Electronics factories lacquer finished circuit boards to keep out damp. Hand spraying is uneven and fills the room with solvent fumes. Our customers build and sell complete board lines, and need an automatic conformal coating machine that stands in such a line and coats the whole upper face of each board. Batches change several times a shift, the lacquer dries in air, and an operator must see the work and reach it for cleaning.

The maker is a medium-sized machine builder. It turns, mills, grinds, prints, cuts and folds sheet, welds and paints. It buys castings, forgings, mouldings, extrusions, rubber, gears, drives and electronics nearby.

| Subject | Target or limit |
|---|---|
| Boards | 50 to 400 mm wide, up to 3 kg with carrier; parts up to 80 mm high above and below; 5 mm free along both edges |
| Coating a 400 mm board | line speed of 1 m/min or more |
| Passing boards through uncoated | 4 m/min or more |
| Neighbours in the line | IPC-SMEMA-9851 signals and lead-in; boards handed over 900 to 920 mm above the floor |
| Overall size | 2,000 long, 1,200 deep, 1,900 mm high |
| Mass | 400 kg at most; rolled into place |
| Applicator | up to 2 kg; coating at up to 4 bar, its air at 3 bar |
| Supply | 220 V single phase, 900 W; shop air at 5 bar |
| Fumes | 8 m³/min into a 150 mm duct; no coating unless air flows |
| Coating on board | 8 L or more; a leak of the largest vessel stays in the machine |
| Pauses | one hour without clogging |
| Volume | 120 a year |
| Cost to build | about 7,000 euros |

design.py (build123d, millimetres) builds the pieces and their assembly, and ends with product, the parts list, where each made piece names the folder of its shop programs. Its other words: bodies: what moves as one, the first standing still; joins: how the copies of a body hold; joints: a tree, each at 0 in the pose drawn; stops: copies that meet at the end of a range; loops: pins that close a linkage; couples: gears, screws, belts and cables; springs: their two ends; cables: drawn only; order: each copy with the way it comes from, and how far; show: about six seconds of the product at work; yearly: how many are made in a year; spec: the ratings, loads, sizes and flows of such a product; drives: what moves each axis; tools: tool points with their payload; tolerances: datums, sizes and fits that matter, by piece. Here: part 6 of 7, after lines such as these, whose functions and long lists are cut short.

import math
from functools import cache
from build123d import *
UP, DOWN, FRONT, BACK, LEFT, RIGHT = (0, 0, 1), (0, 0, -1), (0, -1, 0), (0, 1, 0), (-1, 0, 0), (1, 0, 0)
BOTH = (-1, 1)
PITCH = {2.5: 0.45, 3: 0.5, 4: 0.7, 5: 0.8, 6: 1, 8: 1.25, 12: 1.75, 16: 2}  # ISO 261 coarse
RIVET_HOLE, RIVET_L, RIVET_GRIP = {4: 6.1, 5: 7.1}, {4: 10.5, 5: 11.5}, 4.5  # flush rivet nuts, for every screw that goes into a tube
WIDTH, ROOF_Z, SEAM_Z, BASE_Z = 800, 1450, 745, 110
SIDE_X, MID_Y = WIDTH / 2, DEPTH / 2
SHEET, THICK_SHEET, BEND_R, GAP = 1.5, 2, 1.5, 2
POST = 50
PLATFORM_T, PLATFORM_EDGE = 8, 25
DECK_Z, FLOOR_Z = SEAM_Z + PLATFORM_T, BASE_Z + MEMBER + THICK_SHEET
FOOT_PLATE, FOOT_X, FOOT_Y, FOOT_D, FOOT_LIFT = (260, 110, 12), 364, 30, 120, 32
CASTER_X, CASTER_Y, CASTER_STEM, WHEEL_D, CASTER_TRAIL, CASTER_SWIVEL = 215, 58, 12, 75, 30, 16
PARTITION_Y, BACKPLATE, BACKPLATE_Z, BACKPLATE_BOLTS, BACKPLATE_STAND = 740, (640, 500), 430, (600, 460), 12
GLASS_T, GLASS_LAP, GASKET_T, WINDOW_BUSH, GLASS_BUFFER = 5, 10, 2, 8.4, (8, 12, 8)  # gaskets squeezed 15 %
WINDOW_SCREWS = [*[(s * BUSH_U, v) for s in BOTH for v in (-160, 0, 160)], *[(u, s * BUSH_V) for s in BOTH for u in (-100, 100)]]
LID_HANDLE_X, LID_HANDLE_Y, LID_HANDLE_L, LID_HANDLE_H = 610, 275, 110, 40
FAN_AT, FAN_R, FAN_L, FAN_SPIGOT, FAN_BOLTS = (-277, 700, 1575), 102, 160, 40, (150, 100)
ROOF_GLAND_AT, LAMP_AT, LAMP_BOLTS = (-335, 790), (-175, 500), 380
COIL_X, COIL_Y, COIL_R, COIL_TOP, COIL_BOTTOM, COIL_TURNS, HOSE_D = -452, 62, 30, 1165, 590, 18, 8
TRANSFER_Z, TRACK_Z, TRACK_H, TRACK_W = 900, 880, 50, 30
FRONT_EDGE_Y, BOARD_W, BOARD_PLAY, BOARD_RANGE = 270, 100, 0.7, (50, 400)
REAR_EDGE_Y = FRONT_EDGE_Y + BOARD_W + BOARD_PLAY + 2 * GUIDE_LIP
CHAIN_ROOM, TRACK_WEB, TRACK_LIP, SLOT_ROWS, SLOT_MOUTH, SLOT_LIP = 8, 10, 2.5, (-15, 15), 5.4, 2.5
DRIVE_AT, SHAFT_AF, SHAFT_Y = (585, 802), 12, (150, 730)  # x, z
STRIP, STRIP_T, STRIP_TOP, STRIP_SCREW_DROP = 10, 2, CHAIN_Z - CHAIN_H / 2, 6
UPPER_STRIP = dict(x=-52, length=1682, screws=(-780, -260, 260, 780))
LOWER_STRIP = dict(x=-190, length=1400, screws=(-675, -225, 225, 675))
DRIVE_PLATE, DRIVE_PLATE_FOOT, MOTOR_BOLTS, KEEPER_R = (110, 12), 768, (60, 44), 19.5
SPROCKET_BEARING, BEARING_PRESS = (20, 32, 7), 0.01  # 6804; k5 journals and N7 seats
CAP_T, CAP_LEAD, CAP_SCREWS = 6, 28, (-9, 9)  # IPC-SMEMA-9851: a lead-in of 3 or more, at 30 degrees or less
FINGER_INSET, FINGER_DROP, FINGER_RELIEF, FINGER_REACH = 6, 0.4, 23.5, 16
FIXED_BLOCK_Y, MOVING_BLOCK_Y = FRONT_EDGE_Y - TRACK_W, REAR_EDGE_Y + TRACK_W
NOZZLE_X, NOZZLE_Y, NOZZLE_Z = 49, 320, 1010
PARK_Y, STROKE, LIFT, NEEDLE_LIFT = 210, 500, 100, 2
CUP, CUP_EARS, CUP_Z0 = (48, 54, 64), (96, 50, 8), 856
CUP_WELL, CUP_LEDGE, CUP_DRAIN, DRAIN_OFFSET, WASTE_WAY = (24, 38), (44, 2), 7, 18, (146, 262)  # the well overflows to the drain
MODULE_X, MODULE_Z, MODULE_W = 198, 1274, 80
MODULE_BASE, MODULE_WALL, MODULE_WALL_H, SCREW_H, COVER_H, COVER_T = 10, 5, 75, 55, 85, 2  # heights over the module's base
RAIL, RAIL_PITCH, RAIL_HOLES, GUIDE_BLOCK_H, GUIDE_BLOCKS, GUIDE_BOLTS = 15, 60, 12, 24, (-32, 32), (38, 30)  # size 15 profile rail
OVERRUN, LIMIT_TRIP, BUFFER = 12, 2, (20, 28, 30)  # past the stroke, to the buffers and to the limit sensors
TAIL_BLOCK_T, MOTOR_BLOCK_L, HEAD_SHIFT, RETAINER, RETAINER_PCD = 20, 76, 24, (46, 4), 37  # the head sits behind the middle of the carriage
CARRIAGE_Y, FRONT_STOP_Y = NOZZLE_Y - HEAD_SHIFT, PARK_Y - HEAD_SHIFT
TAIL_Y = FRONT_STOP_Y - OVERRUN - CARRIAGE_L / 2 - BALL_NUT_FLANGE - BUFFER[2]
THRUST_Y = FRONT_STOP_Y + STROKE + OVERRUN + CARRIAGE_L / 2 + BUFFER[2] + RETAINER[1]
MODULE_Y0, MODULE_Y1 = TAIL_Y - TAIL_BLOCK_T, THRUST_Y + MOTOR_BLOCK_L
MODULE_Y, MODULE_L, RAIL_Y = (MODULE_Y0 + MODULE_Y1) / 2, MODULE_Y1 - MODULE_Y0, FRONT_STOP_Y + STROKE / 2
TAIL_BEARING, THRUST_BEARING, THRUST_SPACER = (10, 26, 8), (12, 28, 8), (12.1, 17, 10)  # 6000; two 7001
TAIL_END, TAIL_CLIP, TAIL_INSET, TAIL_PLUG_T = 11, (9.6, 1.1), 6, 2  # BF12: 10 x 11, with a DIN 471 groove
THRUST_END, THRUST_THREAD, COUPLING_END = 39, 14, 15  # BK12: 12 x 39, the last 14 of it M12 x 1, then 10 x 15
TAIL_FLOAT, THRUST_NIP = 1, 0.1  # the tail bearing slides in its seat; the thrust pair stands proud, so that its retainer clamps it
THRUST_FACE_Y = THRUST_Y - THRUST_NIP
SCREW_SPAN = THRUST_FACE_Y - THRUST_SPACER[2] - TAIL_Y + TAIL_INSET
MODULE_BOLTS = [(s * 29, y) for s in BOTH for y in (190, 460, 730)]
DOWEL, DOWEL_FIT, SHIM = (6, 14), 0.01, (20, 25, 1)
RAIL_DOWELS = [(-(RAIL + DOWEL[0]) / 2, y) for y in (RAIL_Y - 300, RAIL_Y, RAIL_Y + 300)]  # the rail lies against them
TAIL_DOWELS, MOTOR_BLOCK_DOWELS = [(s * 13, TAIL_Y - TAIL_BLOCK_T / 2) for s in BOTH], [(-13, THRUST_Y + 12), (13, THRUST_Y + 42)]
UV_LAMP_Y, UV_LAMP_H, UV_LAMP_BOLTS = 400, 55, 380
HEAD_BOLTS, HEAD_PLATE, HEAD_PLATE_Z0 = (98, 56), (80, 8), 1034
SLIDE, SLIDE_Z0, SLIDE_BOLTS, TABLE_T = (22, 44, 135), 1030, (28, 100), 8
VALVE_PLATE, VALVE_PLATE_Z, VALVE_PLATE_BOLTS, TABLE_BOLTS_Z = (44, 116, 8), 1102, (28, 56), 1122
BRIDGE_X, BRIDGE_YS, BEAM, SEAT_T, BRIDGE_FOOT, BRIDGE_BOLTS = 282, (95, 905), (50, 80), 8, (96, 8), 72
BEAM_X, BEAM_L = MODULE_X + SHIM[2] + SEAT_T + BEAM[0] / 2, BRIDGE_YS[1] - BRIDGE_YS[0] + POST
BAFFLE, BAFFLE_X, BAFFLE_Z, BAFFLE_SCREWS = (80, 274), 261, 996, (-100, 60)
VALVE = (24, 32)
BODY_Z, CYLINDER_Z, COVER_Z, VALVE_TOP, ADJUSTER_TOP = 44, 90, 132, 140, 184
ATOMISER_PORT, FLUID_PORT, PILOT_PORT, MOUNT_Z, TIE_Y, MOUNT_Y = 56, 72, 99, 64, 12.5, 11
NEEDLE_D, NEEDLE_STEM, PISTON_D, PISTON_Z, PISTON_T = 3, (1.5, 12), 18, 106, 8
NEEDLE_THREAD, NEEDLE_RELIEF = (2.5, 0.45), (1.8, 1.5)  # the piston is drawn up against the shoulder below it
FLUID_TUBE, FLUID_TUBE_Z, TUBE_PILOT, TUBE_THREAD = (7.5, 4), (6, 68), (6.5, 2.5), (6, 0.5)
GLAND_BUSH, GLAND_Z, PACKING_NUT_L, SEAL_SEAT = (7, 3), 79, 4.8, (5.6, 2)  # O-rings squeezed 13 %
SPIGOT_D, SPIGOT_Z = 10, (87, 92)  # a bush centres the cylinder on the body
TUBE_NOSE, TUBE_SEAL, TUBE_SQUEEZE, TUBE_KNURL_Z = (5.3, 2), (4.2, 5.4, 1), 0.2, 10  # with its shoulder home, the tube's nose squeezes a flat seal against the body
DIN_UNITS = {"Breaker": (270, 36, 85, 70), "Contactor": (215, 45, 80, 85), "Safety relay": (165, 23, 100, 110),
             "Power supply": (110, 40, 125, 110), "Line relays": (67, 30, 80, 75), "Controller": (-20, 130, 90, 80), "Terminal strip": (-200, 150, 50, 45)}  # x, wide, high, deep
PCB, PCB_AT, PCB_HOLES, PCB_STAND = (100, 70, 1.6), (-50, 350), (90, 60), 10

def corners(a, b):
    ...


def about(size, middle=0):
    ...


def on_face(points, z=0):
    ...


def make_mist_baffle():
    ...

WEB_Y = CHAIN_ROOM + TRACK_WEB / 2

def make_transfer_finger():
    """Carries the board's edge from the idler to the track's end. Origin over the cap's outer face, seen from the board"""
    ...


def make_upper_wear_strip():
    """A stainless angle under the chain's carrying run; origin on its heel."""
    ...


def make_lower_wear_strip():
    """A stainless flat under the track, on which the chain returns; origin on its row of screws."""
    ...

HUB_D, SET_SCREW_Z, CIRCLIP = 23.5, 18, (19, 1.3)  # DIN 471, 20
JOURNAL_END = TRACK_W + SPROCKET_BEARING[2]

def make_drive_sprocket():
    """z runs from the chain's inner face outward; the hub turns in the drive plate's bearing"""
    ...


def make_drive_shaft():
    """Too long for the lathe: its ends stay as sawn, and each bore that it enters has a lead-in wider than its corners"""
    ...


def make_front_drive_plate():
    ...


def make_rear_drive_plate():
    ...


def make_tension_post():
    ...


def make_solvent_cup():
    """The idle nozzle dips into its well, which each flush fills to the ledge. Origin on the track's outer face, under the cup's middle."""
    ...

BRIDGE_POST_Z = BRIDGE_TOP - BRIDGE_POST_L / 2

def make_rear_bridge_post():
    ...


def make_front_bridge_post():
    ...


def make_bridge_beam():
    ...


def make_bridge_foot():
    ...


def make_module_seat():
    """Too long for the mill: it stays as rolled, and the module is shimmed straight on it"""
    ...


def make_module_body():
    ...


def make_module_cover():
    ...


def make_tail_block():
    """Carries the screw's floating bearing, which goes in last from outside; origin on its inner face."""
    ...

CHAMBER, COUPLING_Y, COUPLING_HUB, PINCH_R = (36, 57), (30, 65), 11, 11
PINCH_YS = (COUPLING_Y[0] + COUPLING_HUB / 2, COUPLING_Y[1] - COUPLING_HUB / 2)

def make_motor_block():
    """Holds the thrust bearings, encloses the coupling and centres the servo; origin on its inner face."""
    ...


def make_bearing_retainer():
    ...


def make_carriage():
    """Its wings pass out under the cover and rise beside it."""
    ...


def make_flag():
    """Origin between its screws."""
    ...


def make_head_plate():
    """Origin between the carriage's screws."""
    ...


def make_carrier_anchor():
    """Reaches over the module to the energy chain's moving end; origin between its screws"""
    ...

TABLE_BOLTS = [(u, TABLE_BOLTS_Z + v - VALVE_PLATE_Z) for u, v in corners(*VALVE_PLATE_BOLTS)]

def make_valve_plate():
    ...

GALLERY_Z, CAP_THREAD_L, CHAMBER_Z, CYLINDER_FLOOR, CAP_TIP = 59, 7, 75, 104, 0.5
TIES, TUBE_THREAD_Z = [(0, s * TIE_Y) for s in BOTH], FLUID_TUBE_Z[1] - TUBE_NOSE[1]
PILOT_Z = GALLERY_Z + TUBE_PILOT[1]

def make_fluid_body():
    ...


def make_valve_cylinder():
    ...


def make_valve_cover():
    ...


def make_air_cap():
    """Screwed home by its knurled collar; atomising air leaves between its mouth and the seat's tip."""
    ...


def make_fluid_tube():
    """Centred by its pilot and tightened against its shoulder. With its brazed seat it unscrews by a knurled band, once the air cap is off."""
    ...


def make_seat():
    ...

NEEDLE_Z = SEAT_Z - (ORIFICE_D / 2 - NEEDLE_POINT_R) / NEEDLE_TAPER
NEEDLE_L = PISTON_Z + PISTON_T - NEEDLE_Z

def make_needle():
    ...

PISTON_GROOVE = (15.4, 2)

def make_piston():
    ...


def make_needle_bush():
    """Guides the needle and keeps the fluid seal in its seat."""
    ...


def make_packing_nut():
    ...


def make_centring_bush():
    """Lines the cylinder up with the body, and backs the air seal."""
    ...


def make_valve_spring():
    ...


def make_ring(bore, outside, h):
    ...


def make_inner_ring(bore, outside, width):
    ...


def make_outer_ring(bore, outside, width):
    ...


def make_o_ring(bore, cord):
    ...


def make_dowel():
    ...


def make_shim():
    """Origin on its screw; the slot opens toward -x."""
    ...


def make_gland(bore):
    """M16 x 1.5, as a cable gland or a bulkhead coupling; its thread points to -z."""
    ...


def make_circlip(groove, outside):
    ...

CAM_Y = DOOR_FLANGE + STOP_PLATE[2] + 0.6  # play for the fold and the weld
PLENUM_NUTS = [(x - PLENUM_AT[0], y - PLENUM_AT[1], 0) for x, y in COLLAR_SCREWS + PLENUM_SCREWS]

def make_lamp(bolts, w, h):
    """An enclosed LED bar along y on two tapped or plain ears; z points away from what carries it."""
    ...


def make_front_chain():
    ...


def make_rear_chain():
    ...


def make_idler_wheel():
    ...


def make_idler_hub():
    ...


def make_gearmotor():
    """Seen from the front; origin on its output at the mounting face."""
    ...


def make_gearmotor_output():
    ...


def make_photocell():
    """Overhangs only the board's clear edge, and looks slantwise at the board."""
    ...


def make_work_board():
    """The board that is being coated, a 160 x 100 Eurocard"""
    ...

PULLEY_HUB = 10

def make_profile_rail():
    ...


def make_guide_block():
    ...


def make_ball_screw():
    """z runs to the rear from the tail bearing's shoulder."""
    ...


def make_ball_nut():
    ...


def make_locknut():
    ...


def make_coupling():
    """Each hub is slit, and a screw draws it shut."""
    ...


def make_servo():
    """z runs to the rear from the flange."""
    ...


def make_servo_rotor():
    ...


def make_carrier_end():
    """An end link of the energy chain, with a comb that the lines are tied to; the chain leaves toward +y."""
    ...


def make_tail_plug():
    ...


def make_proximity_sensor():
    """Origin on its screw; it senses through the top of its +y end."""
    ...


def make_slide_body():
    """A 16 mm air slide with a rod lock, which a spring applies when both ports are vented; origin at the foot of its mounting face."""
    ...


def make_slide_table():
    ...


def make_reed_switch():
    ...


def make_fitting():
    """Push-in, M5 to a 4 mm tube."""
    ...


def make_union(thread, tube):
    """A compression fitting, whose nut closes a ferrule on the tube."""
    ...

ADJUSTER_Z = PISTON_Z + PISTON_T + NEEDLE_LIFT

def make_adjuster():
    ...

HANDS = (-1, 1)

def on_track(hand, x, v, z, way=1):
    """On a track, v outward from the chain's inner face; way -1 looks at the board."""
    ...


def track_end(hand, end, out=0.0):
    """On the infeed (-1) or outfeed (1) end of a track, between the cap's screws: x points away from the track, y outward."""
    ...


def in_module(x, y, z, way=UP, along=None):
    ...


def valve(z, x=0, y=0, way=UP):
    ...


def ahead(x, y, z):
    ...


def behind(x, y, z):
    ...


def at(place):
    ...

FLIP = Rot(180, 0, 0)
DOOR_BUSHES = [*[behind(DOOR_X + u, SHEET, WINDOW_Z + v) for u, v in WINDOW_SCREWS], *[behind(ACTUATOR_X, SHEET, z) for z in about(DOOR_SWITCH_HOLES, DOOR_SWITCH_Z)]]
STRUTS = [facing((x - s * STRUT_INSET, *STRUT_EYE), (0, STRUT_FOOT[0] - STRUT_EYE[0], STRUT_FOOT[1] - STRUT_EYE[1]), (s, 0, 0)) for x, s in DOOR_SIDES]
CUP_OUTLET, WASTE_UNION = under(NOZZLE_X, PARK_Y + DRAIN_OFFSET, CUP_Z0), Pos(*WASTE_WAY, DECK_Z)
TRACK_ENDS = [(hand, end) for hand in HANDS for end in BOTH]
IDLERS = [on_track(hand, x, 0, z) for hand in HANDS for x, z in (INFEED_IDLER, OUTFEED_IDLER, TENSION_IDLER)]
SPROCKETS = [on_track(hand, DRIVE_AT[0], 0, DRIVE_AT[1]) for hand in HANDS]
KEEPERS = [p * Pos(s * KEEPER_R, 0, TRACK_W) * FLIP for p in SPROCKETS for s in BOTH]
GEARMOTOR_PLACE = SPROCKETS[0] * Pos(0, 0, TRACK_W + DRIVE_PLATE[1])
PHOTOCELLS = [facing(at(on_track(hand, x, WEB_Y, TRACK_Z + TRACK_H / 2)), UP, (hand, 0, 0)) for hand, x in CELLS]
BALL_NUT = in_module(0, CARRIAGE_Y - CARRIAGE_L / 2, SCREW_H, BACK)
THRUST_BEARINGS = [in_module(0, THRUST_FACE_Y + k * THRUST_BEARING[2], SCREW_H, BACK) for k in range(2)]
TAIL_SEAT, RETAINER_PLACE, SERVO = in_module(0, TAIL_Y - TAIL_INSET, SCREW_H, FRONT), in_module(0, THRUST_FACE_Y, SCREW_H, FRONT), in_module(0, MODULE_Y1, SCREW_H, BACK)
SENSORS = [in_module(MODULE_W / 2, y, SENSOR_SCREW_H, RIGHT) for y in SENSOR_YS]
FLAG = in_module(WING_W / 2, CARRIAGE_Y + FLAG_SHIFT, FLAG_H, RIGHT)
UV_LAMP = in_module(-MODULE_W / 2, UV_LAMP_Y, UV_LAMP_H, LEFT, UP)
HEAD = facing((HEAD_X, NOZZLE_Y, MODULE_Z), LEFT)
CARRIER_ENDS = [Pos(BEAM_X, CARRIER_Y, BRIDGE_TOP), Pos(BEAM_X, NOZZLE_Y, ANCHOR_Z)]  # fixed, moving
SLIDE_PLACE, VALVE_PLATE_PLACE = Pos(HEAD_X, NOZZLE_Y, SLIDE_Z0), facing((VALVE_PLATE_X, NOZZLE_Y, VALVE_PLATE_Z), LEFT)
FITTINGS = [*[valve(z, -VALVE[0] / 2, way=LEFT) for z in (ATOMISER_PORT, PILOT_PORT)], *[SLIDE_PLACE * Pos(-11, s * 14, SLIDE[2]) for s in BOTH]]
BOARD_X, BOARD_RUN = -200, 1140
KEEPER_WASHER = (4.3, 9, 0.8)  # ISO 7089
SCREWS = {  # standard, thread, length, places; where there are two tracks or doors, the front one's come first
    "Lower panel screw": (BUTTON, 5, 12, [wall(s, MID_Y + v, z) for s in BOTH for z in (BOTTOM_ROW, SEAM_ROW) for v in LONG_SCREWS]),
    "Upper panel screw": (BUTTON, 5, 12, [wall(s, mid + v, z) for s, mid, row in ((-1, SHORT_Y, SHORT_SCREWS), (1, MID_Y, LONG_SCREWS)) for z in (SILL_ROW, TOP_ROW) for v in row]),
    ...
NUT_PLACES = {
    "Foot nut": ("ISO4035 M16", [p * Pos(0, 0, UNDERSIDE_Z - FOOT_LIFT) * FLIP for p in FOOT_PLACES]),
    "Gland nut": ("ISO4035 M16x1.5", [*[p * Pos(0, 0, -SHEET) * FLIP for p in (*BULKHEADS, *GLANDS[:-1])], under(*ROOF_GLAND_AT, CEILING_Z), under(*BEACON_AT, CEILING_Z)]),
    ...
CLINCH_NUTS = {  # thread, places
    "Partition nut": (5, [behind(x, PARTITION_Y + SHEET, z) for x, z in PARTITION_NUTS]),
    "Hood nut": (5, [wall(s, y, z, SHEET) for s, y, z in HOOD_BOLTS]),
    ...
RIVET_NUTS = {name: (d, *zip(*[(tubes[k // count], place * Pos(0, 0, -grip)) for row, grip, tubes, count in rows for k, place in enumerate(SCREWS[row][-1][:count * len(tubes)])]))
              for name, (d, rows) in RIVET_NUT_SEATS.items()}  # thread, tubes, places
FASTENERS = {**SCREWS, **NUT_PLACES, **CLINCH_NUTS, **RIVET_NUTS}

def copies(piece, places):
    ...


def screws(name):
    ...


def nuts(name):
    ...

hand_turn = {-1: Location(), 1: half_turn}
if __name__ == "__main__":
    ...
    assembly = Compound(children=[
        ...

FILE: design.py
        *copies(make_transfer_finger(), [track_end(hand, end, CAP_T) * ahead(0, -WEB_Y - FINGER_INSET, 0) for hand, end in TRACK_ENDS]),  # Transfer finger
        *screws("Cap screw"),  # Cap screw
        *copies(make_upper_wear_strip(), [Pos(at(on_track(hand, UPPER_STRIP["x"], CHAIN_ROOM, STRIP_TOP))) * hand_turn[hand] * Rot(-90, 0, 0) for hand in HANDS]),  # Upper wear strip
        *screws("Upper strip screw"),  # Upper strip screw
        *copies(make_lower_wear_strip(), [Pos(at(on_track(hand, LOWER_STRIP["x"], WEB_Y, TRACK_Z - TRACK_H / 2))) * hand_turn[hand] for hand in HANDS]),  # Lower wear strip
        *screws("Lower strip screw"),  # Lower strip screw
        Pos(DRIVE_AT[0], FIXED_BLOCK_Y, DRIVE_AT[1]) * make_front_drive_plate(),  # Front drive plate-1
        Pos(DRIVE_AT[0], MOVING_BLOCK_Y, DRIVE_AT[1]) * make_rear_drive_plate(),  # Rear drive plate-1
        *screws("Drive plate screw"),  # Drive plate screw
        *copies(make_drive_sprocket(), SPROCKETS),  # Drive sprocket
        *copies(make_inner_ring(*SPROCKET_BEARING), [p * Pos(0, 0, TRACK_W) for p in SPROCKETS]),  # Sprocket bearing inner
        *copies(make_outer_ring(*SPROCKET_BEARING), [p * Pos(0, 0, TRACK_W) for p in SPROCKETS]),  # Sprocket bearing outer
        *copies(make_circlip(CIRCLIP, HUB_D), [p * Pos(0, 0, JOURNAL_END + 0.05) for p in SPROCKETS]),  # Circlip
        *copies(make_ring(*KEEPER_WASHER), KEEPERS),  # Keeper washer
        *screws("Keeper screw"),  # Keeper screw
        behind(DRIVE_AT[0], SHAFT_Y[0], DRIVE_AT[1]) * make_drive_shaft(),  # Drive shaft-1
        *screws("Sprocket set screw"),  # Sprocket set screw
        GEARMOTOR_PLACE * make_gearmotor(),  # Gearmotor-1
        GEARMOTOR_PLACE * make_gearmotor_output(),  # Gearmotor output-1
        *screws("Gearmotor screw"),  # Gearmotor screw
        *copies(make_idler_wheel(), IDLERS),  # Idler
        *copies(make_idler_hub(), IDLERS),  # Idler hub
        *screws("Idler screw"),  # Idler screw
        *copies(make_tension_post(), [IDLERS[k] * Pos(0, 0, CHAIN_ROOM) for k in (2, 5)]),  # Tension post
        *screws("Tension screw"),  # Tension screw
        *nuts("Tension nut"),  # Tension nut
        ahead(0, FRONT_EDGE_Y, TRACK_Z) * make_front_chain(),  # Front chain-1
        ahead(0, REAR_EDGE_Y, TRACK_Z) * make_rear_chain(),  # Rear chain-1
        *copies(make_photocell(), PHOTOCELLS),  # Photocell
        *screws("Photocell screw"),  # Photocell screw
        Pos(NOZZLE_X, FIXED_BLOCK_Y, CUP_Z0) * make_solvent_cup(),  # Solvent cup-1
        *screws("Cup screw"),  # Cup screw
        CUP_OUTLET * make_union(10, HOSE_D),  # Drain fitting-1
        WASTE_UNION * make_gland(HOSE_D),  # Drain union-1
        Pos(BOARD_X, (FRONT_EDGE_Y + REAR_EDGE_Y) / 2, TRANSFER_Z) * make_work_board(),  # Work board-1
        # bridge and module
        *copies(make_bridge_foot(), [Pos(BRIDGE_X, y, DECK_Z + BRIDGE_FOOT[1]) for y in BRIDGE_YS]),  # Bridge foot
        Pos(BRIDGE_X, BRIDGE_YS[0], BRIDGE_POST_Z) * make_front_bridge_post(),  # Front bridge post-1
        Pos(BRIDGE_X, BRIDGE_YS[1], BRIDGE_POST_Z) * make_rear_bridge_post(),  # Rear bridge post-1
        Pos(BEAM_X, MID_Y, MODULE_Z) * make_bridge_beam(),  # Bridge beam-1
        in_module(0, MODULE_Y, -SHIM[2]) * make_module_seat(),  # Module seat-1
        *copies(make_shim(), [in_module(x, y, -SHIM[2], UP, (x, 0, 0)) for x, y in MODULE_BOLTS]),  # Module shim
        *screws("Bridge screw"),  # Bridge screw
        ahead(BAFFLE_X, BRIDGE_YS[0] + POST / 2, BAFFLE_Z) * make_mist_baffle(),  # Mist baffle-1
        *screws("Baffle screw"),  # Baffle screw
        in_module(0, MODULE_Y, 0) * make_module_body(),  # Module body-1
        *screws("Module screw"),  # Module screw
        in_module(0, RAIL_Y, MODULE_BASE) * make_profile_rail(),  # Profile rail-1
        *screws("Rail screw"),  # Rail screw
        *copies(make_dowel(), [*[in_module(x, y, 0) for x, y in RAIL_DOWELS], *[in_module(x, y, 2) for x, y in TAIL_DOWELS + MOTOR_BLOCK_DOWELS]]),  # Module dowel
        *copies(make_guide_block(), [in_module(0, CARRIAGE_Y + y, MODULE_BASE) for y in GUIDE_BLOCKS]),  # Guide block
        in_module(0, CARRIAGE_Y, 0) * make_carriage(),  # Carriage-1
        *screws("Carriage screw"),  # Carriage screw
        TAIL_SEAT * FLIP * make_ball_screw(),  # Ball screw-1
        BALL_NUT * make_ball_nut(),  # Ball nut-1
        *screws("Ball nut screw"),  # Ball nut screw
        in_module(0, TAIL_Y, 0) * make_tail_block(),  # Tail block-1
        TAIL_SEAT * make_inner_ring(*TAIL_BEARING),  # Tail bearing inner-1
        TAIL_SEAT * make_outer_ring(*TAIL_BEARING),  # Tail bearing outer-1
        TAIL_SEAT * Pos(0, 0, TAIL_BEARING[2] + 0.05) * make_circlip(TAIL_CLIP, 13.5),  # Tail circlip-1
        in_module(0, MODULE_Y0, SCREW_H, BACK) * make_tail_plug(),  # Tail plug-1
        RETAINER_PLACE * make_ring(*THRUST_SPACER),  # Thrust spacer-1
        in_module(0, THRUST_Y, 0) * make_motor_block(),  # Motor block-1
        *screws("End screw"),  # End screw
        *copies(make_inner_ring(*THRUST_BEARING), THRUST_BEARINGS),  # Thrust bearing inner
        *copies(make_outer_ring(*THRUST_BEARING), THRUST_BEARINGS),  # Thrust bearing outer
        RETAINER_PLACE * make_bearing_retainer(),  # Bearing retainer-1
        *screws("Retainer screw"),  # Retainer screw
        in_module(0, THRUST_FACE_Y + 2 * THRUST_BEARING[2], SCREW_H, BACK) * make_locknut(),  # Locknut-1
        in_module(0, THRUST_Y + COUPLING_Y[0], SCREW_H, BACK) * make_coupling(),  # Coupling-1
        *screws("Coupling screw"),  # Coupling screw
        SERVO * make_servo(),  # Servo-1
        SERVO * make_servo_rotor(),  # Servo rotor-1
        *screws("Servo screw"),  # Servo screw
        *copies(make_ring(*BUFFER), [in_module(0, TAIL_Y, SCREW_H, BACK), RETAINER_PLACE * Pos(0, 0, RETAINER[1])]),  # Buffer
        in_module(0, MODULE_Y, 0) * make_module_cover(),  # Module cover-1
        *screws("Cover screw"),  # Cover screw
        *copies(make_proximity_sensor(), SENSORS),  # Travel sensor
        *screws("Sensor screw"),  # Sensor screw
        FLAG * make_flag(),  # Flag-1
        *screws("Flag screw"),  # Flag screw
        UV_LAMP * make_lamp(UV_LAMP_BOLTS, 39, 44),  # UV lamp-1
        *screws("UV lamp screw"),  # UV lamp screw
        # head
        HEAD * make_head_plate(),  # Head plate-1
        *screws("Head screw"),  # Head screw
        HEAD * Pos(0, HEAD_BOLTS[0] / 2, THICK_SHEET) * make_carrier_anchor(),  # Carrier anchor-1
        *nuts("Anchor nut"),  # Anchor nut
        *copies(make_carrier_end(), CARRIER_ENDS),  # Carrier end
        *screws("Anchor screw"),  # Anchor screw
        SLIDE_PLACE * make_slide_body(),  # Air slide-1
        SLIDE_PLACE * make_slide_table(),  # Slide table-1
        SLIDE_PLACE * Pos(-13, -SLIDE[1] / 2, LIFT + 10) * make_reed_switch(),  # Reed switch-1
        *screws("Slide screw"),  # Slide screw
        VALVE_PLATE_PLACE * make_valve_plate(),  # Valve plate-1
        *screws("Valve plate screw"),  # Valve plate screw
        valve(BODY_Z) * make_fluid_body(),  # Fluid body-1
        *screws("Valve screw"),  # Valve screw
        valve(FLUID_TUBE_Z[0]) * make_fluid_tube(),  # Fluid tube-1
        valve(FLUID_TUBE_Z[1] - TUBE_SQUEEZE / 2) * make_ring(*TUBE_SEAL),  # Tube seal-1
        valve(0) * make_seat(),  # Seat-1
        valve(CAP_TIP) * make_air_cap(),  # Air cap-1
        valve(GLAND_Z) * make_needle_bush(),  # Needle bush-1
        valve(GLAND_Z + GLAND_BUSH[1]) * make_packing_nut(),  # Packing nut-1
        *copies(make_o_ring(NEEDLE_D, 1.5), [valve(SPIGOT_Z[1] + SEAL_SEAT[1] / 2), valve(GLAND_Z - SEAL_SEAT[1] / 2)]),  # Needle seal

        valve(SPIGOT_Z[0]) * make_centring_bush(),  # Centring bush-1
        valve(CYLINDER_Z) * make_valve_cylinder(),  # Valve cylinder-1
        valve(NEEDLE_Z) * make_needle(),  # Needle-1
        valve(PISTON_Z) * make_piston(),  # Piston-1
        valve(PISTON_Z + PISTON_T / 2) * make_o_ring(PISTON_GROOVE[0], 1.5),  # Piston seal-1
        valve(PISTON_Z + PISTON_T) * make_valve_spring(),  # Valve spring-1
        valve(COVER_Z) * make_valve_cover(),  # Valve cover-1
        *screws("Tie screw"),  # Tie screw
        valve(ADJUSTER_Z) * make_adjuster(),  # Stroke adjuster-1
        *nuts("Adjuster nut"),  # Adjuster nut
        *copies(make_fitting(), FITTINGS),  # Fitting
        valve(FLUID_PORT, -VALVE[0] / 2, way=LEFT) * make_union(5, 4),  # Fluid fitting-1
    ])


# ================================================================ the product
GREY, BLUE, BLACK = "#d0d1cd paint", "#10509f paint", "#1c1c1e paint"
ALUMINIUM, STAINLESS, ZINC, DARK_ALUMINIUM = "aluminium", "stainless steel", "zinc steel", "#2b2a2d anodised aluminium"
TUBE_STEEL, SHEET_STEEL, AL6061, AL6063, SS304, SS303 = "mild steel S235", "steel DC01", "aluminium 6061-T6", "aluminium 6063-T6", "stainless steel 304", "stainless steel 303"


def thread(male, d, pitch, start, end):
    return {"male": male, "d": d, "pitch": pitch, "from": list(start), "to": list(end)}


def tapped_at(places, d, way, depth):
    return [thread(False, d, PITCH[d], p, tuple(Vector(p) + Vector(way) * depth)) for p in places]


def on_axis(male, d, pitch, z0, z1):
    return [thread(male, d, pitch, (0, 0, z0), (0, 0, z1))]


def made(material, finish, *names, **more):
    return {name: {"folder": name.lower().replace(" ", "_"), "material": material, "finish": finish, **more} for name in names}


def bought(what, finish, grams=None, threads=None, **more):
    return {"bought": what, "finish": finish, **({"grams": grams} if grams else {}), **({"threads": threads} if threads else {}), **more}


FOOT, CASTER = "levelling foot M16 x 100, 120 across", "swivel caster 75 x 50 with M12 stem, 150 kg"
SCREEN_UNIT, GAUGE_UNIT = "touchscreen 7 inch, 24 V 5 W", "digital pressure switch 0 to 1 MPa, 24 V"
PUSH, SELECTOR, E_STOP, ISOLATOR = "push button 22 mm, 24 V 3 A", "selector switch 22 mm, 24 V 3 A", "emergency stop switch 22 mm, two channels, 24 V 3 A", "main switch, two poles, 250 V 16 A"
FAN_UNIT, BEACON, GUN = "spark-proof inline duct fan 150 mm with motor 220 V 110 W, 9 m3/min", "three-colour LED beacon 24 V 3 W", "blow gun with quick coupling"
HINGE, STRUT, HANDLE, LATCH_UNIT = "torque hinge 60 x 52, 3 N m", "gas strut 6/15, 160 N, 110 stroke", "tubular handle 370 centres", "flush cam latch 88 x 26"
LEAD_SCREW, BALL_SCREW = "trapezoidal lead screw Tr16 x 4 with machined ends and bronze nut", "ball screw 1620 C7 with BK12 and BF12 ends and flanged nut"
FLUSH_UNIT, STRUT_PIN = "three-way ball valve, stainless with PTFE seats, for 4 mm tube", "shoulder screw 8 x 16, M6 x 7"
IDLER_UNIT = "idler sprocket ANSI 25, 20 teeth, with sealed ball bearing"
GEARMOTOR_UNIT = "right-angle geared motor 220 V 40 W, 36:1, speed pickup, 12 mm hexagon bore"
SERVO_UNIT, SLIDE_UNIT = "AC servo motor 220 V 400 W, 1.27 N m, 3000 rpm, 17-bit encoder", "air slide cylinder 16 x 100 with spring-applied rod lock and reed switch"
THRUST_UNIT, CHAIN = "angular-contact ball bearing 7001, sealed", "stainless roller chain ANSI 25 with extended pins, closed by a riveted link"
M22, M16_FINE = on_axis(True, 22, 1, 0, -16), on_axis(True, 16, 1.5, 0, -12)

PIECES = {
    **made(TUBE_STEEL, GREY, "Lower post", "Side member", "Cross member", "Upper post", "Door post", "Column post", "Left sill", "Rear sill",
           "Left roof member", "Right roof member", "Rear roof member", "Header", "Stop plate", "Bridge foot", "Front bridge post", "Rear bridge post", "Bridge beam", "Module seat",
           "Hood stay", "Strut pad", "Flush bracket"),
    **made(TUBE_STEEL, GREY, "Foot plate", threads=tapped_at([(SIDE_X - FOOT_X, FOOT_Y, FOOT_PLATE[2] / 2)], 16, DOWN, FOOT_PLATE[2])),
    **made(TUBE_STEEL, GREY, "Platform", threads=[thread(False, 16, 1.5, *[(WASTE_WAY[0], WASTE_WAY[1] - MID_Y, z) for z in (0, -PLATFORM_T)])]),
    **made(SHEET_STEEL, GREY, "Floor", "Partition", "Control column", "Screen recess", "Air recess", "Column back", "Lower left panel", "Lower right panel", "Upper left panel",
           "Upper right panel", "Rear panel", "Roof", "Infeed front wall", "Infeed rear wall", "Infeed wrap", "Outfeed front wall", "Outfeed rear wall", "Outfeed wrap",
           "Hood lid", "Lower door", "Mist baffle", "Crank well", "Tunnel half"),
    **made(SHEET_STEEL, BLUE, "Front door", "Window frame"),
    **made(TUBE_STEEL, BLUE, "Strut lug"),
    **made(SHEET_STEEL, BLACK, "Shaft guard"),
    **made(SHEET_STEEL, ZINC, "Flag", "Carrier anchor"),
    **made(TUBE_STEEL, ZINC, "Long nut bar", "Short nut bar", "Splice plate", "Bearing retainer"),
    **made("galvanised steel DX51D", ZINC, "Backplate"),
    **made(SS304, STAINLESS, "Collar", "Collar flange", "Drip tray", "Spill tray", "Transfer finger", "Splash panel", "Coating strap", "Solvent strap", "Upper wear strip", "Lower wear strip", "Seat"),
    **made(AL6063, ALUMINIUM, "Front track", "Rear track", "Front extension", "Rear extension"),
    **made(AL6063, DARK_ALUMINIUM, "Module body", "Module cover"),
    **made(AL6061, DARK_ALUMINIUM, "Tail block", "Motor block"),
    **made(AL6061, DARK_ALUMINIUM, "Solvent cup", threads=[thread(False, 10, 1, *[(0, PARK_Y + DRAIN_OFFSET - FIXED_BLOCK_Y, z) for z in (0, 9)])]),
    **made(AL6061, ALUMINIUM, "Fixed block", "Moving block", "End block", "Front drive plate", "Rear drive plate", "Tension post", "Carriage", "Head plate", "Valve plate"),
    **made(AL6061, ALUMINIUM, "Piston", threads=on_axis(False, *NEEDLE_THREAD, 0, PISTON_T)),
    **made(AL6061, "#2a6f8f anodised aluminium", "Valve cylinder"),
    **made(AL6061, "#2a6f8f anodised aluminium", "Valve cover", threads=on_axis(False, 6, 0.5, 0, VALVE_TOP - COVER_Z)),
    **made(SS303, STAINLESS, "Drive sprocket", "Drive shaft", "Centring bush"),
    **made(SS303, STAINLESS, "Fluid body", threads=on_axis(False, 12, 1, 0, CAP_THREAD_L + 2) + on_axis(False, *TUBE_THREAD, PILOT_Z + 1 - BODY_Z, TUBE_THREAD_Z + 1 - BODY_Z)
           + on_axis(False, 8, 1, GLAND_Z + GLAND_BUSH[1] - 1 - BODY_Z, SPIGOT_Z[0] - BODY_Z)),
    **made(SS303, STAINLESS, "Air cap", threads=on_axis(True, 12, 1, BODY_Z - CAP_TIP + 2, BODY_Z - CAP_TIP + CAP_THREAD_L)),
    **made("stainless steel 420", STAINLESS, "Needle", threads=on_axis(True, *NEEDLE_THREAD, NEEDLE_L - PISTON_T + NEEDLE_RELIEF[1], NEEDLE_L)),
    **made(SS303, STAINLESS, "Packing nut", threads=on_axis(True, 8, 1, 0, PACKING_NUT_L)),
    **made(SS304, STAINLESS, "Fluid tube", threads=on_axis(True, *TUBE_THREAD, PILOT_Z + 1 - FLUID_TUBE_Z[0], TUBE_THREAD_Z - FLUID_TUBE_Z[0])),
    **made("PTFE", "white plastic", "Needle bush"),
    **made("spring steel", "steel", "Valve spring"),
    **made("acetal (POM)", "#d6d6d2 plastic", "Track cap"),
    **made("rubber EPDM", "black rubber", "Window gasket"),
    **made("FR4", "green", "Interface board"),
    **{name: {"bought": f"{standard} M{d}x{length}"} for name, (standard, d, length, places) in SCREWS.items()},
    **{name: {"bought": standard} for name, (standard, places) in NUT_PLACES.items()},
    **{name: {"bought": f"CLINCH M{d}"} for name, (d, places) in CLINCH_NUTS.items()},
    **{name: bought(f"flush rivet nut M{d}", ZINC, threads=on_axis(False, d, PITCH[d], -RIVET_GRIP, -RIVET_L[d]), material="steel") for name, (d, tubes, places) in RIVET_NUTS.items()},
    "Keeper washer": {"bought": "ISO7089 M4"},
    "Drain nut": {"bought": "ISO4035 M16x1.5"},
    "Module dowel": {"bought": f"ISO2338 {DOWEL[0]}x{DOWEL[1]}"},
    "Module shim": bought("slotted shim pack 20 x 25, 1 mm, peeled to suit", STAINLESS, material=SS304),
    "Board standoff": {"bought": f"STANDOFF M3x{PCB_STAND}"},
    "Needle seal": {"bought": f"ORING {NEEDLE_D}x1.5", "material": "rubber FFKM"},
    "Tube seal": bought("flat seal 4.2 x 5.4 x 1", "black rubber", material="rubber FFKM"),
    "Piston seal": {"bought": f"ORING {PISTON_GROOVE[0]}x1.5", "material": "rubber FKM"},
    **{f"{name} bearing {ring}": {"bought": f"BEARING {size}"} for name, size in (("Width", 6001), ("Sprocket", 6804), ("Tail", 6000)) for ring in ("inner", "outer")},
    "Thrust bearing inner": bought(THRUST_UNIT, "steel", 7),
    "Thrust bearing outer": bought(THRUST_UNIT, "steel", 15),
    "Backplate bush": bought("weld bush M6 x 12", GREY, threads=on_axis(False, 6, 1, 0, BACKPLATE_STAND), material=TUBE_STEEL),
    "Earth stud": bought("copper-plated weld bush M6 x 12, masked from paint", "copper", threads=on_axis(False, 6, 1, 0, BACKPLATE_STAND), material=TUBE_STEEL),
    "Earth lock washer": bought("serrated lock washer DIN 6798 M6", ZINC, material="steel"),
    "Earth lug": bought("ring terminal M6 for 2.5 mm2", "brass", material="brass"),
    "Mains plug": bought("mains plug with earth, three poles, 250 V 10 A", "black plastic", 45),
    "Door bush": bought("weld bush M4", BLUE, threads=on_axis(False, 4, 0.7, 0, WINDOW_BUSH), material=TUBE_STEEL),
    "Lid bush": bought("weld bush M4", GREY, threads=on_axis(False, 4, 0.7, 0, WINDOW_BUSH), material=TUBE_STEEL),
    "Platform grommet": bought("grommet 50 for 8 mm plate", "black rubber", material="rubber NBR"),
    **{f"{way} entry": bought(f"membrane grommet 50 for {wall_t} mm, pierced for the {way.lower()} leads", "black rubber", material="rubber NBR")
       for way, wall_t in (("Column", PLATFORM_T), ("Servo", PLATFORM_T), ("Roof", PLATFORM_T), ("Left", SHEET), ("Right", SHEET))},
    "Edge seal": bought("edge sealing channel for 1.5 mm sheet", "black rubber", material="rubber NBR"),
    "Carrier end": bought("end link with strain-relief comb for an energy chain 30 x 10, R28", "black plastic", material="PA6"),
    "Glass buffer": bought("rubber sleeve 8 x 12 x 8", "black rubber", material="rubber EPDM"),
    "Foot": bought(FOOT, "chrome", 900, on_axis(True, 16, 2, 56, 140), material="steel"),
    "Foot pad": bought(FOOT, "#d9772a rubber", 100, material="rubber"),
    "Caster stem": bought(CASTER, "blackened steel", 50, on_axis(True, CASTER_STEM, PITCH[CASTER_STEM], 0, 20)),
    "Caster wheel": bought(CASTER, "black plastic", 450),
    "Touchscreen": bought(SCREEN_UNIT, "black plastic", 600, tapped_at([(0, v, -28) for v in about(80)], 4, UP, 10)),
    "Touchscreen glass": bought(SCREEN_UNIT, "#dfe8fb plastic", 60),
    "Screen clamp": bought("panel clamp for a 7 inch screen", ZINC, material="steel"),
    "Pressure switch": bought(GAUGE_UNIT, "#d8d8d2 plastic", 45, material="PC"),
    "Pressure display": bought(GAUGE_UNIT, "black plastic", 2),
    "Regulator": bought("panel air regulator 0.05 to 0.5 MPa", "#a9a7a0 plastic", 120, on_axis(True, 22, 1, -SHEET, 8)),
    "Regulator nut": bought("ring nut M22 x 1, grey", "#a9a7a0 plastic", 3, on_axis(False, 22, 1, 0, 6)),
    "Ring nut": bought("ring nut M22 x 1", "black plastic", 3, on_axis(False, 22, 1, 0, 6)),
    "Legend plate": bought("legend plate 22 mm", "black plastic", 2),
    "Push button": bought(PUSH, "chrome", 40, M22),
    "Reset cap": bought(PUSH, "#c4c6c6 plastic", 3),
    "Start cap": bought(PUSH, "#1779c4 plastic", 3),
    "Halt cap": bought(PUSH, "#b3262b plastic", 3),
    "Mode switch": bought(SELECTOR, "chrome", 40, M22),
    "Mode knob": bought(SELECTOR, "black plastic", 5),
    "Stop shroud": bought("guard ring for an emergency stop, 66 across", "#f0c419 plastic", 12),
    "Emergency stop": bought(E_STOP, "#f0c419 plastic", 50, M22),
    "Stop knob": bought(E_STOP, "#d8261c plastic", 12),
    "Main switch": bought(ISOLATOR, "#f0c419 plastic", 70, M22),
    "Main switch knob": bought(ISOLATOR, "#d8261c plastic", 6),
    "Line socket": bought("SMEMA socket, 14 pins", "black plastic", 25, M22),
    "Air bulkhead": bought("bulkhead push-in union M16 for 8 mm tube", "black plastic", 25, M16_FINE),
    "Gland": bought("cable gland M16", "black plastic", 8, M16_FINE),
    "Drain plug": bought("knurled drain plug M16", "black plastic", 12, M16_FINE),
    "Mist filter": bought("filter plenum 320 x 470 x 60 for a slide-in pad", ZINC, 2200, tapped_at(PLENUM_NUTS, 5, DOWN, 12)),
    "Filter pad": bought("glass-fibre paint-mist pad in a frame, 316 x 468 x 15", "#cfd8c4 plastic", 150),
    "Fan": bought(FAN_UNIT, "#dcdcd8 paint", 2900, tapped_at([(u, ROOF_Z - FAN_AT[2], v) for u, v in corners(FAN_BOLTS[0] - 20, FAN_BOLTS[1])], 5, BACK, 6)),
    "Impeller": bought(FAN_UNIT, "black plastic", 600),
    "Fan gland": bought(FAN_UNIT, "#4a4a4e plastic", 8),
    "Duct": bought("flexible duct 150 mm, wired fabric", "#7b787c plastic", 400, material="fabric", flexible=True),
    "Band clamp": bought("worm-drive hose clamp 150 mm", STAINLESS, 45, material=SS304),
    "Beacon": bought(BEACON, "#9a9496 plastic", 300, on_axis(True, 16, 1.5, 0, -14)),
    "Beacon lens": bought(BEACON, "#e6dfe3 plastic", 50, material="PC"),
    "White lamp": bought("enclosed white LED bar 24 V 8 W", "white plastic", 250, tapped_at([(0, v, 0) for v in about(LAMP_BOLTS)], 5, UP, 5)),
    "UV lamp": bought("enclosed ultraviolet LED bar 24 V 10 W", "black plastic", 450),
    "Gun clip": bought("tool clip 22 mm", "black plastic", 6, material="PA6"),
    "Blow gun": bought(GUN, "#f2a928 plastic", 90),
    "Lance": bought(GUN, "chrome", 15),
    "Quick coupling": bought(GUN, "chrome", 60),
    "Coiled hose": bought("coiled polyurethane air hose 8 x 5", "#f0502c plastic", 140, material="TPU", tube=HOSE_D),
    "Lid handle": bought("bow handle 110 centres", "chrome", 60, tapped_at([(0, v, 0) for v in about(LID_HANDLE_L)], 4, UP, 10)),
    "Fixed leaf": bought(HINGE, "#b9bab8 paint", 45),
    "Moving leaf": bought(HINGE, "#b9bab8 paint", 50),
    "Window": bought("toughened glass 420 x 480 x 5", "clear", material="glass"),
    "Handle end": bought(HANDLE, "#ee2a1c plastic", 60, tapped_at([(0, 0, 0)], 6, UP, 14)),
    "Handle tube": bought(HANDLE, BLACK, 110),
    "Door magnet": bought("coded magnet for a safety switch", "#c0281e plastic", 10),
    "Door switch": bought("magnetic safety switch, two channels, 24 V", "#c0281e plastic", 20),
    "Strut cylinder": bought(STRUT, BLACK, 110),
    "Strut rod": bought(STRUT, "chrome", 50),
    "Strut foot pin": bought(STRUT_PIN, "blackened steel", threads=on_axis(True, 6, 1, 0, -7), material="steel"),
    "Strut eye pin": bought(STRUT_PIN, "blackened steel", threads=on_axis(True, 6, 1, 0, -7), material="steel"),
    "Pivot pin": bought("shoulder screw 8 x 5", "blackened steel", threads=on_axis(True, 6, 1, 0, -7), material="steel"),
    "Pivot washer": bought("nylon washer 8.4 x 16 x 2", "white plastic", material="PA6"),
    "Latch case": bought(LATCH_UNIT, "#13261f plastic", 50, material="PA6"),
    "Latch barrel": bought(LATCH_UNIT, "#44524c paint", 25, tapped_at([(0, 0, -CAM_Y - 2.8)], 5, UP, 10)),
    "Latch cam": bought("latch cam 45 mm", ZINC, material="steel"),
    "Coating tank": bought("pressure tank 10 L with filler plug, regulator, gauge, relief valve and earth terminal, 0.5 MPa", STAINLESS, 9000),
    "Solvent tank": bought("pressure tank 2 L with filler plug, regulator, gauge, relief valve and earth terminal, 0.5 MPa", STAINLESS, 3500),
    "Waste bottle": bought("solvent waste bottle 1.2 L with a vented cap", "white plastic", material="HDPE"),
    "Solenoid manifold": bought("manifold of two 5/2 and one 5/3 exhaust-centre solenoid valves with separate supplies and exhaust throttles, 24 V 2.5 W each", ALUMINIUM, 550),
    "Flush valve": bought(FLUSH_UNIT, STAINLESS, 170),
    "Flush lever": bought(FLUSH_UNIT, "black plastic", 20),
    "Air filter": bought("self-draining filter regulator G1/4 with gauge", "grey plastic", 350),
    "Dump valve": bought("lockable soft-start exhaust valve G1/4, solenoid 24 V 2.5 W", "grey plastic", 450),
    "DIN rail": bought("DIN rail 35 x 7.5", ZINC, material="steel"),
    "Breaker": bought("leakage breaker, two poles, 230 V 10 A 30 mA", "white plastic", 220, material="PA6"),
    "Contactor": bought("contactor 9 A, coil 24 V", "grey plastic", 380, material="PA6"),
    "Safety relay": bought("safety relay, two channels, 24 V, manual reset", "#f0c419 plastic", 200, material="PA6"),
    "Power supply": bought("power supply 220 V to 24 V 5 A, 120 W", ALUMINIUM, 600, material="PA6"),
    "Line relays": bought("relay module, three volt-free contacts 24 V 2 A, with SMEMA terminals", "#3f7f4f plastic", 120, material="PA6"),
    "Controller": bought("PLC 24 V, 18 inputs, 14 transistor outputs, 100 kHz pulse output", "#34373c plastic", 500, material="PA6"),
    "Terminal strip": bought("terminal strip, 24 ways, 2.5 mm2", "grey plastic", 220, material="PA6"),
    "Servo drive": bought("servo drive 220 V 400 W, 8.4 A peak", "#34373c plastic", 1000),
    "Speed controller": bought("motor speed controller 220 V 40 W", "#d8d8d2 plastic", 400),
    "Airflow switch": bought("differential pressure switch 20 to 300 Pa, two set points, 24 V", "grey plastic", 150),
    "Earth bar": bought("earth bar, 10 ways", "brass", 130),
    "Cross guide": bought("hardened chromed shaft 20 h6", "chrome", material="hardened shaft steel"),
    "Ball bushing": bought("flanged linear ball bushing LMK20LUU", "steel", 260),
    "Stop collar": bought("set collar DIN 705, 20", "blackened steel", threads=tapped_at([(16, 0, 7)], 6, LEFT, 6), material="steel"),
    "Width screw": bought(LEAD_SCREW, "steel", 820),
    "Width nut": bought(LEAD_SCREW, "bronze", 150),
    "Pulley": bought("timing pulley T5, 20 teeth, bore 12", ALUMINIUM, 35, tapped_at([(0, 12, PULLEY_HUB / 2)], 5, FRONT, 6)),
    "Timing belt": bought("timing belt T5-1100, 10 wide", "black rubber", 25, material="TPU"),
    "Handwheel": bought("handwheel 70 with crank, bore 12", "black plastic", 90, tapped_at([(0, 12, 8)], 5, FRONT, 6)),
    "Circlip": bought("circlip DIN 471, 20", "blackened steel", material="spring steel", flexible=True),
    "Tail circlip": bought("circlip DIN 471, 10", "blackened steel", material="spring steel", flexible=True),
    "Tail plug": bought("bore plug 26", "black plastic", material="HDPE"),
    "Thrust spacer": bought("ground spacer ring 12 x 17 x 10", "steel", material="steel"),
    "Gearmotor": bought(GEARMOTOR_UNIT, BLACK, 3900, tapped_at(on_face(corners(*MOTOR_BOLTS)), 6, UP, 15)),
    "Gearmotor output": bought(GEARMOTOR_UNIT, "steel", 200),
    "Idler": bought(IDLER_UNIT, STAINLESS, 45),
    "Idler hub": bought(IDLER_UNIT, STAINLESS, 5),
    "Front chain": bought(CHAIN, STAINLESS, 580),
    "Rear chain": bought(CHAIN, STAINLESS, 580),
    "Photocell": bought("diffuse photoelectric sensor 24 V", "#3a3a42 plastic", 20),
    "Work board": bought("circuit board to be coated, 160 x 100", "#1d6b3a plastic", 70, prop=True),
    "Profile rail": bought("linear guide rail size 15, 700 long", "steel", 1020),
    "Guide block": bought("linear guide ball carriage size 15, flanged", "steel", 170, tapped_at(on_face(corners(*GUIDE_BOLTS), GUIDE_BLOCK_H), 5, DOWN, 11)),
    "Ball screw": bought(BALL_SCREW, "steel", 1100, on_axis(True, 12, 1, SCREW_SPAN + THRUST_END - THRUST_THREAD, SCREW_SPAN + THRUST_END)),
    "Ball nut": bought(BALL_SCREW, "steel", 230),
    "Locknut": bought("precision locknut M12 x 1", "blackened steel", threads=on_axis(False, 12, 1, 0, 7.5), material="steel"),
    "Coupling": bought("clamping disc coupling 30 x 35, bores 10 and 14", ALUMINIUM, 45, tapped_at([(PINCH_R, -0.5, y - COUPLING_Y[0]) for y in PINCH_YS], 3, FRONT, 9)),
    "Servo": bought(SERVO_UNIT, BLACK, 1000),
    "Servo rotor": bought(SERVO_UNIT, "steel", 300),
    "Buffer": bought("cellular polyurethane ring buffer 20 x 28 x 30, 4.5 J at half its length", "#c9a23c rubber", 6, material="TPU"),
    "Travel sensor": bought("inductive proximity sensor 24 V, 4 mm range", "#e2701c plastic", 15),
    "Air slide": bought(SLIDE_UNIT, ALUMINIUM, 380, tapped_at([(0, u, SLIDE[2] / 2 + v) for u, v in corners(*SLIDE_BOLTS)], 4, LEFT, 10)
                        + tapped_at([(-11, s * 14, SLIDE[2]) for s in BOTH], 5, DOWN, 6)),
    "Slide table": bought(SLIDE_UNIT, ALUMINIUM, 220, tapped_at([(-SLIDE[0] - TABLE_T, u, VALVE_PLATE_Z + v - SLIDE_Z0) for u, v in TABLE_BOLTS], 4, RIGHT, TABLE_T - 0.5)),
    "Reed switch": bought(SLIDE_UNIT, "#ff2a20 plastic"),
    "Stroke adjuster": bought("knurled adjusting screw M6 x 0.5", "#3b3a55 paint", 18, on_axis(True, 6, 0.5, 0, ADJUSTER_TOP - ADJUSTER_Z - 28)),
    "Fitting": bought("push-in fitting M5 for 4 mm tube", "chrome", 4, on_axis(True, 5, 0.8, 0, -4)),
    "Fluid fitting": bought("stainless compression fitting M5 for 4 mm PTFE tube", STAINLESS, 6, on_axis(True, 5, 0.8, 0, -4)),
    "Drain fitting": bought("stainless compression fitting M10 x 1 for 8 mm PTFE tube", STAINLESS, 20, on_axis(True, 10, 1, 0, -8)),
    "Drain union": bought("stainless bored-through union M16 for 8 mm PTFE tube", STAINLESS, 35, M16_FINE),
}


def each(name, *numbers):
    """The copies of a fastener, or those of the given numbers."""
    return [f"{name}-{n}" for n in numbers or range(1, len(FASTENERS[name][-1]) + 1)]


def upto(name, last, first=1):
    return each(name, *range(first, last + 1))


def ones(*names):
    return [f"{name}-1" for name in names]


def half(name, hand):
    """The front (-1) or rear (1) share of a fastener."""
    all_of = each(name)
    return all_of[:len(all_of) // 2] if hand < 0 else all_of[len(all_of) // 2:]


BODIES = {
    "frame": ["Platform-1"],
    "drive shaft": [*ones("Drive shaft", "Gearmotor output", "Drive sprocket", "Sprocket bearing inner", "Circlip", "Sprocket set screw")],
    "rear sprocket": ["Drive sprocket-2", "Sprocket bearing inner-2", "Circlip-2"],
    **{f"idler {n}": [f"Idler-{n}"] for n in range(1, 7)},
    "rear track": [*ones("Rear track", "Rear extension", "Rear drive plate", "Rear chain", "Photocell"), *upto("Moving block", 2), *upto("Ball bushing", 2), *upto("Width nut", 2),
                   *[f"{name}-2" for name in ("Splice plate", "Upper wear strip", "Lower wear strip", "Sprocket bearing outer", "Tension post")],
                   *upto("Long nut bar", 6, 5), *upto("Short nut bar", 12, 7), *upto("Idler hub", 6, 4), *upto("Keeper washer", 4, 3),
                   *each("Bushing screw"), *each("Width nut screw"), *upto("Photocell screw", 2), *upto("Track cap", 4, 3), *upto("Transfer finger", 4, 3),
                   *[c for name in ("Track screw", "Drive plate screw", "Splice screw", "Upper strip screw", "Lower strip screw", "Cap screw", "Idler screw", "Tension screw",
                                    "Tension nut", "Keeper screw") for c in half(name, 1)]],
    "left screw": [*ones("Width screw", "Pulley", "Hub set screw"), *upto("Width bearing inner", 2)],
    "right screw": ["Width screw-2", "Pulley-2", "Handwheel-1", *each("Hub set screw", 2, 3), *upto("Width bearing inner", 4, 3)],
    "ball screw": [*ones("Ball screw", "Tail bearing inner", "Tail circlip", "Thrust spacer", "Locknut", "Coupling", "Servo rotor"), *upto("Thrust bearing inner", 2), *each("Coupling screw")],
    "carriage": [*ones("Carriage", "Ball nut", "Flag", "Head plate", "Air slide", "Reed switch", "Carrier anchor"), "Carrier end-2", *upto("Anchor screw", 4, 3), *upto("Guide block", 2), *upto("Fitting", 4, 3),
                 *[c for name in ("Carriage screw", "Ball nut screw", "Flag screw", "Head screw", "Slide screw", "Anchor nut") for c in each(name)]],
    "head": [*ones("Slide table", "Valve plate", "Fluid body", "Fluid tube", "Tube seal", "Seat", "Air cap", "Needle bush", "Packing nut", "Valve cylinder", "Valve spring", "Valve cover",
                   "Centring bush", "Fluid fitting", "Stroke adjuster", "Adjuster nut"), *upto("Needle seal", 2), *upto("Fitting", 2), *each("Valve plate screw"), *each("Valve screw"), *each("Tie screw")],
    "needle": ones("Needle", "Piston", "Piston seal"),
    "impeller": ["Impeller-1"],
    "front door": [*ones("Front door", "Window", "Window frame", "Handle tube", "Door magnet"), *upto("Door bush", len(DOOR_BUSHES)), *upto("Glass buffer", len(WINDOW_SCREWS)), *upto("Moving leaf", 4, 3),
                   *[c for name in ("Strut lug", "Window gasket", "Handle end", "Strut eye pin") for c in upto(name, 2)],
                   *[c for name in ("Window screw", "Handle screw", "Actuator screw", "Door hinge screw", "Door hinge nut") for c in each(name)]],
    **{f"strut {part} {n}": [f"Strut {part}-{n}"] for n in (1, 2) for part in ("cylinder", "rod")},
    "lower door 1": ones("Lower door", "Latch case"),
    "lower door 2": ["Lower door-2", "Latch case-2", *[f"Earth {part}-5" for part in ("stud", "lock washer", "lug", "screw")]],
    **{f"latch {n}": [f"Latch barrel-{n}", f"Latch cam-{n}", f"Cam screw-{n}"] for n in (1, 2)},
    "lid": [*ones("Hood lid", "Lid handle"), *upto("Moving leaf", 2), *each("Lid handle screw"), *half("Lid hinge screw", 1), *half("Lid hinge nut", 1),
            "Door magnet-2", *upto("Lid bush", 2), *upto("Lid switch screw", 2)],
    **{f"caster {n}": [f"Caster wheel-{n}"] for n in range(1, 5)},
    "flush lever": ["Flush lever-1"],
    "board": ["Work board-1"],
}


def joins(kind, *pairs):
    """Each pair is (copies, the copy or copies that they are joined to)."""
    listed = lambda x: [x] if isinstance(x, str) else x
    return [[a, b, kind] for some, others in pairs for a in listed(some) for b in listed(others)]


JOINS = [
    *joins("weld",  # MIG fillets on the frame and bridge, TIG on sheet, studs by projection
           *[(f"Foot plate-{n}", f"Lower post-{n}") for n in range(1, 5)],
           (each("Side member", 1, 3), each("Lower post", 1, 3)), (each("Side member", 2, 4), each("Lower post", 2, 4)),
           (each("Cross member", 1, 3), each("Lower post", 1, 2)), (each("Cross member", 2, 4), each("Lower post", 3, 4)),
           ("Floor-1", each("Side member", 1, 2) + each("Cross member", 1, 2)), ("Platform-1", each("Side member", 3, 4) + each("Cross member", 3, 4)),
           ("Partition-1", ones("Floor", "Platform") + each("Side member", 3, 4)), (ones("Crank well", "Flush bracket"), "Platform-1"), (ones("Coating strap", "Solvent strap"), "Spill tray-1"),
           (upto("Lid bush", 2), "Hood lid-1"), (upto("Lid bush", 4, 3), "Outfeed wrap-1"), ("Earth stud-4", "Lower left panel-1"), ("Earth stud-5", "Lower door-2"),
           ("Partition-1", upto("Backplate bush", 4) + each("Earth stud", 1, 6)), ("Earth stud-2", "Lower right panel-1"), ("Earth stud-3", "Roof-1"),
           ("Upper post-1", "Lower post-3"), ("Upper post-2", "Lower post-4"), ("Door post-1", "Lower post-2"), ("Column post-1", "Side member-3"),
           (ones("Left sill", "Left roof member"), ones("Column post", "Upper post")), (["Side member-5", "Right roof member-1"], ["Door post-1", "Upper post-2"]),
           (ones("Rear sill", "Rear roof member"), upto("Upper post", 2)), ("Header-1", ones("Right roof member", "Control column")),
           ("Control column-1", ones("Platform", "Column post", "Screen recess", "Air recess")),
           (upto("Hood stay", 2), ones("Left sill", "Left roof member")), (upto("Hood stay", 4, 3), ["Side member-5", "Right roof member-1"]),
           ("Strut pad-1", "Control column-1"), ("Strut pad-2", "Door post-1"),
           ("Stop plate-1", "Lower post-2"), ("Stop plate-2", "Lower post-3"), ("Stop plate-3", "Door post-1"), ("Stop plate-4", "Outfeed wrap-1"),
           ("Infeed wrap-1", ones("Infeed front wall", "Infeed rear wall") + upto("Tunnel half", 2)), ("Tunnel half-1", "Tunnel half-2"), ("Outfeed wrap-1", ones("Outfeed front wall", "Outfeed rear wall")),
           ("Collar-1", "Collar flange-1"), (upto("Door bush", len(DOOR_BUSHES)) + upto("Strut lug", 2), "Front door-1"),
           ("Bridge foot-1", "Front bridge post-1"), ("Bridge foot-2", "Rear bridge post-1"), ("Bridge beam-1", ones("Front bridge post", "Rear bridge post", "Module seat"))),
    *joins("press", (each("Partition nut"), "Partition-1"), (half("Guard nut", -1), "Lower right panel-1"), (half("Guard nut", 1), "Shaft guard-1"),
           (each("Column nut"), "Control column-1"), (upto("Board standoff", 4) + each("Backplate nut"), "Backplate-1"),
           *[(each("Hood nut", 2 * k + 1, 2 * k + 2), f"{name} wall-1") for k, name in enumerate(("Infeed front", "Infeed rear", "Outfeed front", "Outfeed rear"))],
           *[(f"Width bearing outer-{2 * n - 1}", f"Fixed block-{n}") for n in (1, 2)], *[(f"Width bearing outer-{2 * n}", f"End block-{n}") for n in (1, 2)],
           *[(each("Width bearing inner", 2 * n - 1, 2 * n), f"Width screw-{n}") for n in (1, 2)],
           *[(f"Sprocket bearing inner-{n}", f"Drive sprocket-{n}") for n in (1, 2)], ("Sprocket bearing outer-1", "Front drive plate-1"), ("Sprocket bearing outer-2", "Rear drive plate-1"),
           ("Tail bearing inner-1", "Ball screw-1"), ("Tail plug-1", "Tail block-1"), (upto("Module dowel", 7), "Module body-1"), (each("Anchor nut"), "Carrier anchor-1"),
           ("Coiled hose-1", ones("Quick coupling", "Air bulkhead"))),  # the hose's ends are gripped by push-in collets
    *joins("crimp", *[pair for name, (d, tubes, places) in RIVET_NUTS.items() for pair in zip(each(name), tubes)]),
    *joins("braze", ("Seat-1", "Fluid tube-1")),
    *joins("glue", (upto("Edge seal", 2), "Partition-1"), ("Buffer-1", "Tail block-1"), ("Buffer-2", "Bearing retainer-1")),
    *joins("snap", (upto("Pressure switch", 2), "Air recess-1"), *[(f"Latch case-{n}", f"Lower door-{n}") for n in (1, 2)], (ones(*DIN_UNITS), "DIN rail-1"),
           (ones("Column entry", "Servo entry", "Roof entry"), "Platform-1"), (ones("Left entry", "Right entry"), "Partition-1")),
    *joins("clamp", ("Coupling-1", ones("Ball screw", "Servo rotor")), ("Gun clip-1", "Blow gun-1"), (upto("Band clamp", 2), "Duct-1")),
    *joins("rests", (ones("Coating tank", "Solvent tank", "Waste bottle"), "Spill tray-1"), ("Spill tray-1", "Floor-1"), ("Drip tray-1", "Platform-1"), ("Filter pad-1", "Mist filter-1")),
]


def joint(name, kind, on, moves, place, axis, **more):
    return {"name": name, "type": kind, "on": on, "moves": moves, "at": list(at(place)), "axis": list(axis), **more}


STRUT_WAY, TRAVERSE = tuple(-Plane(STRUTS[0]).z_dir), [PARK_Y - NOZZLE_Y - OVERRUN, PARK_Y + STROKE - NOZZLE_Y + OVERRUN - THRUST_NIP]
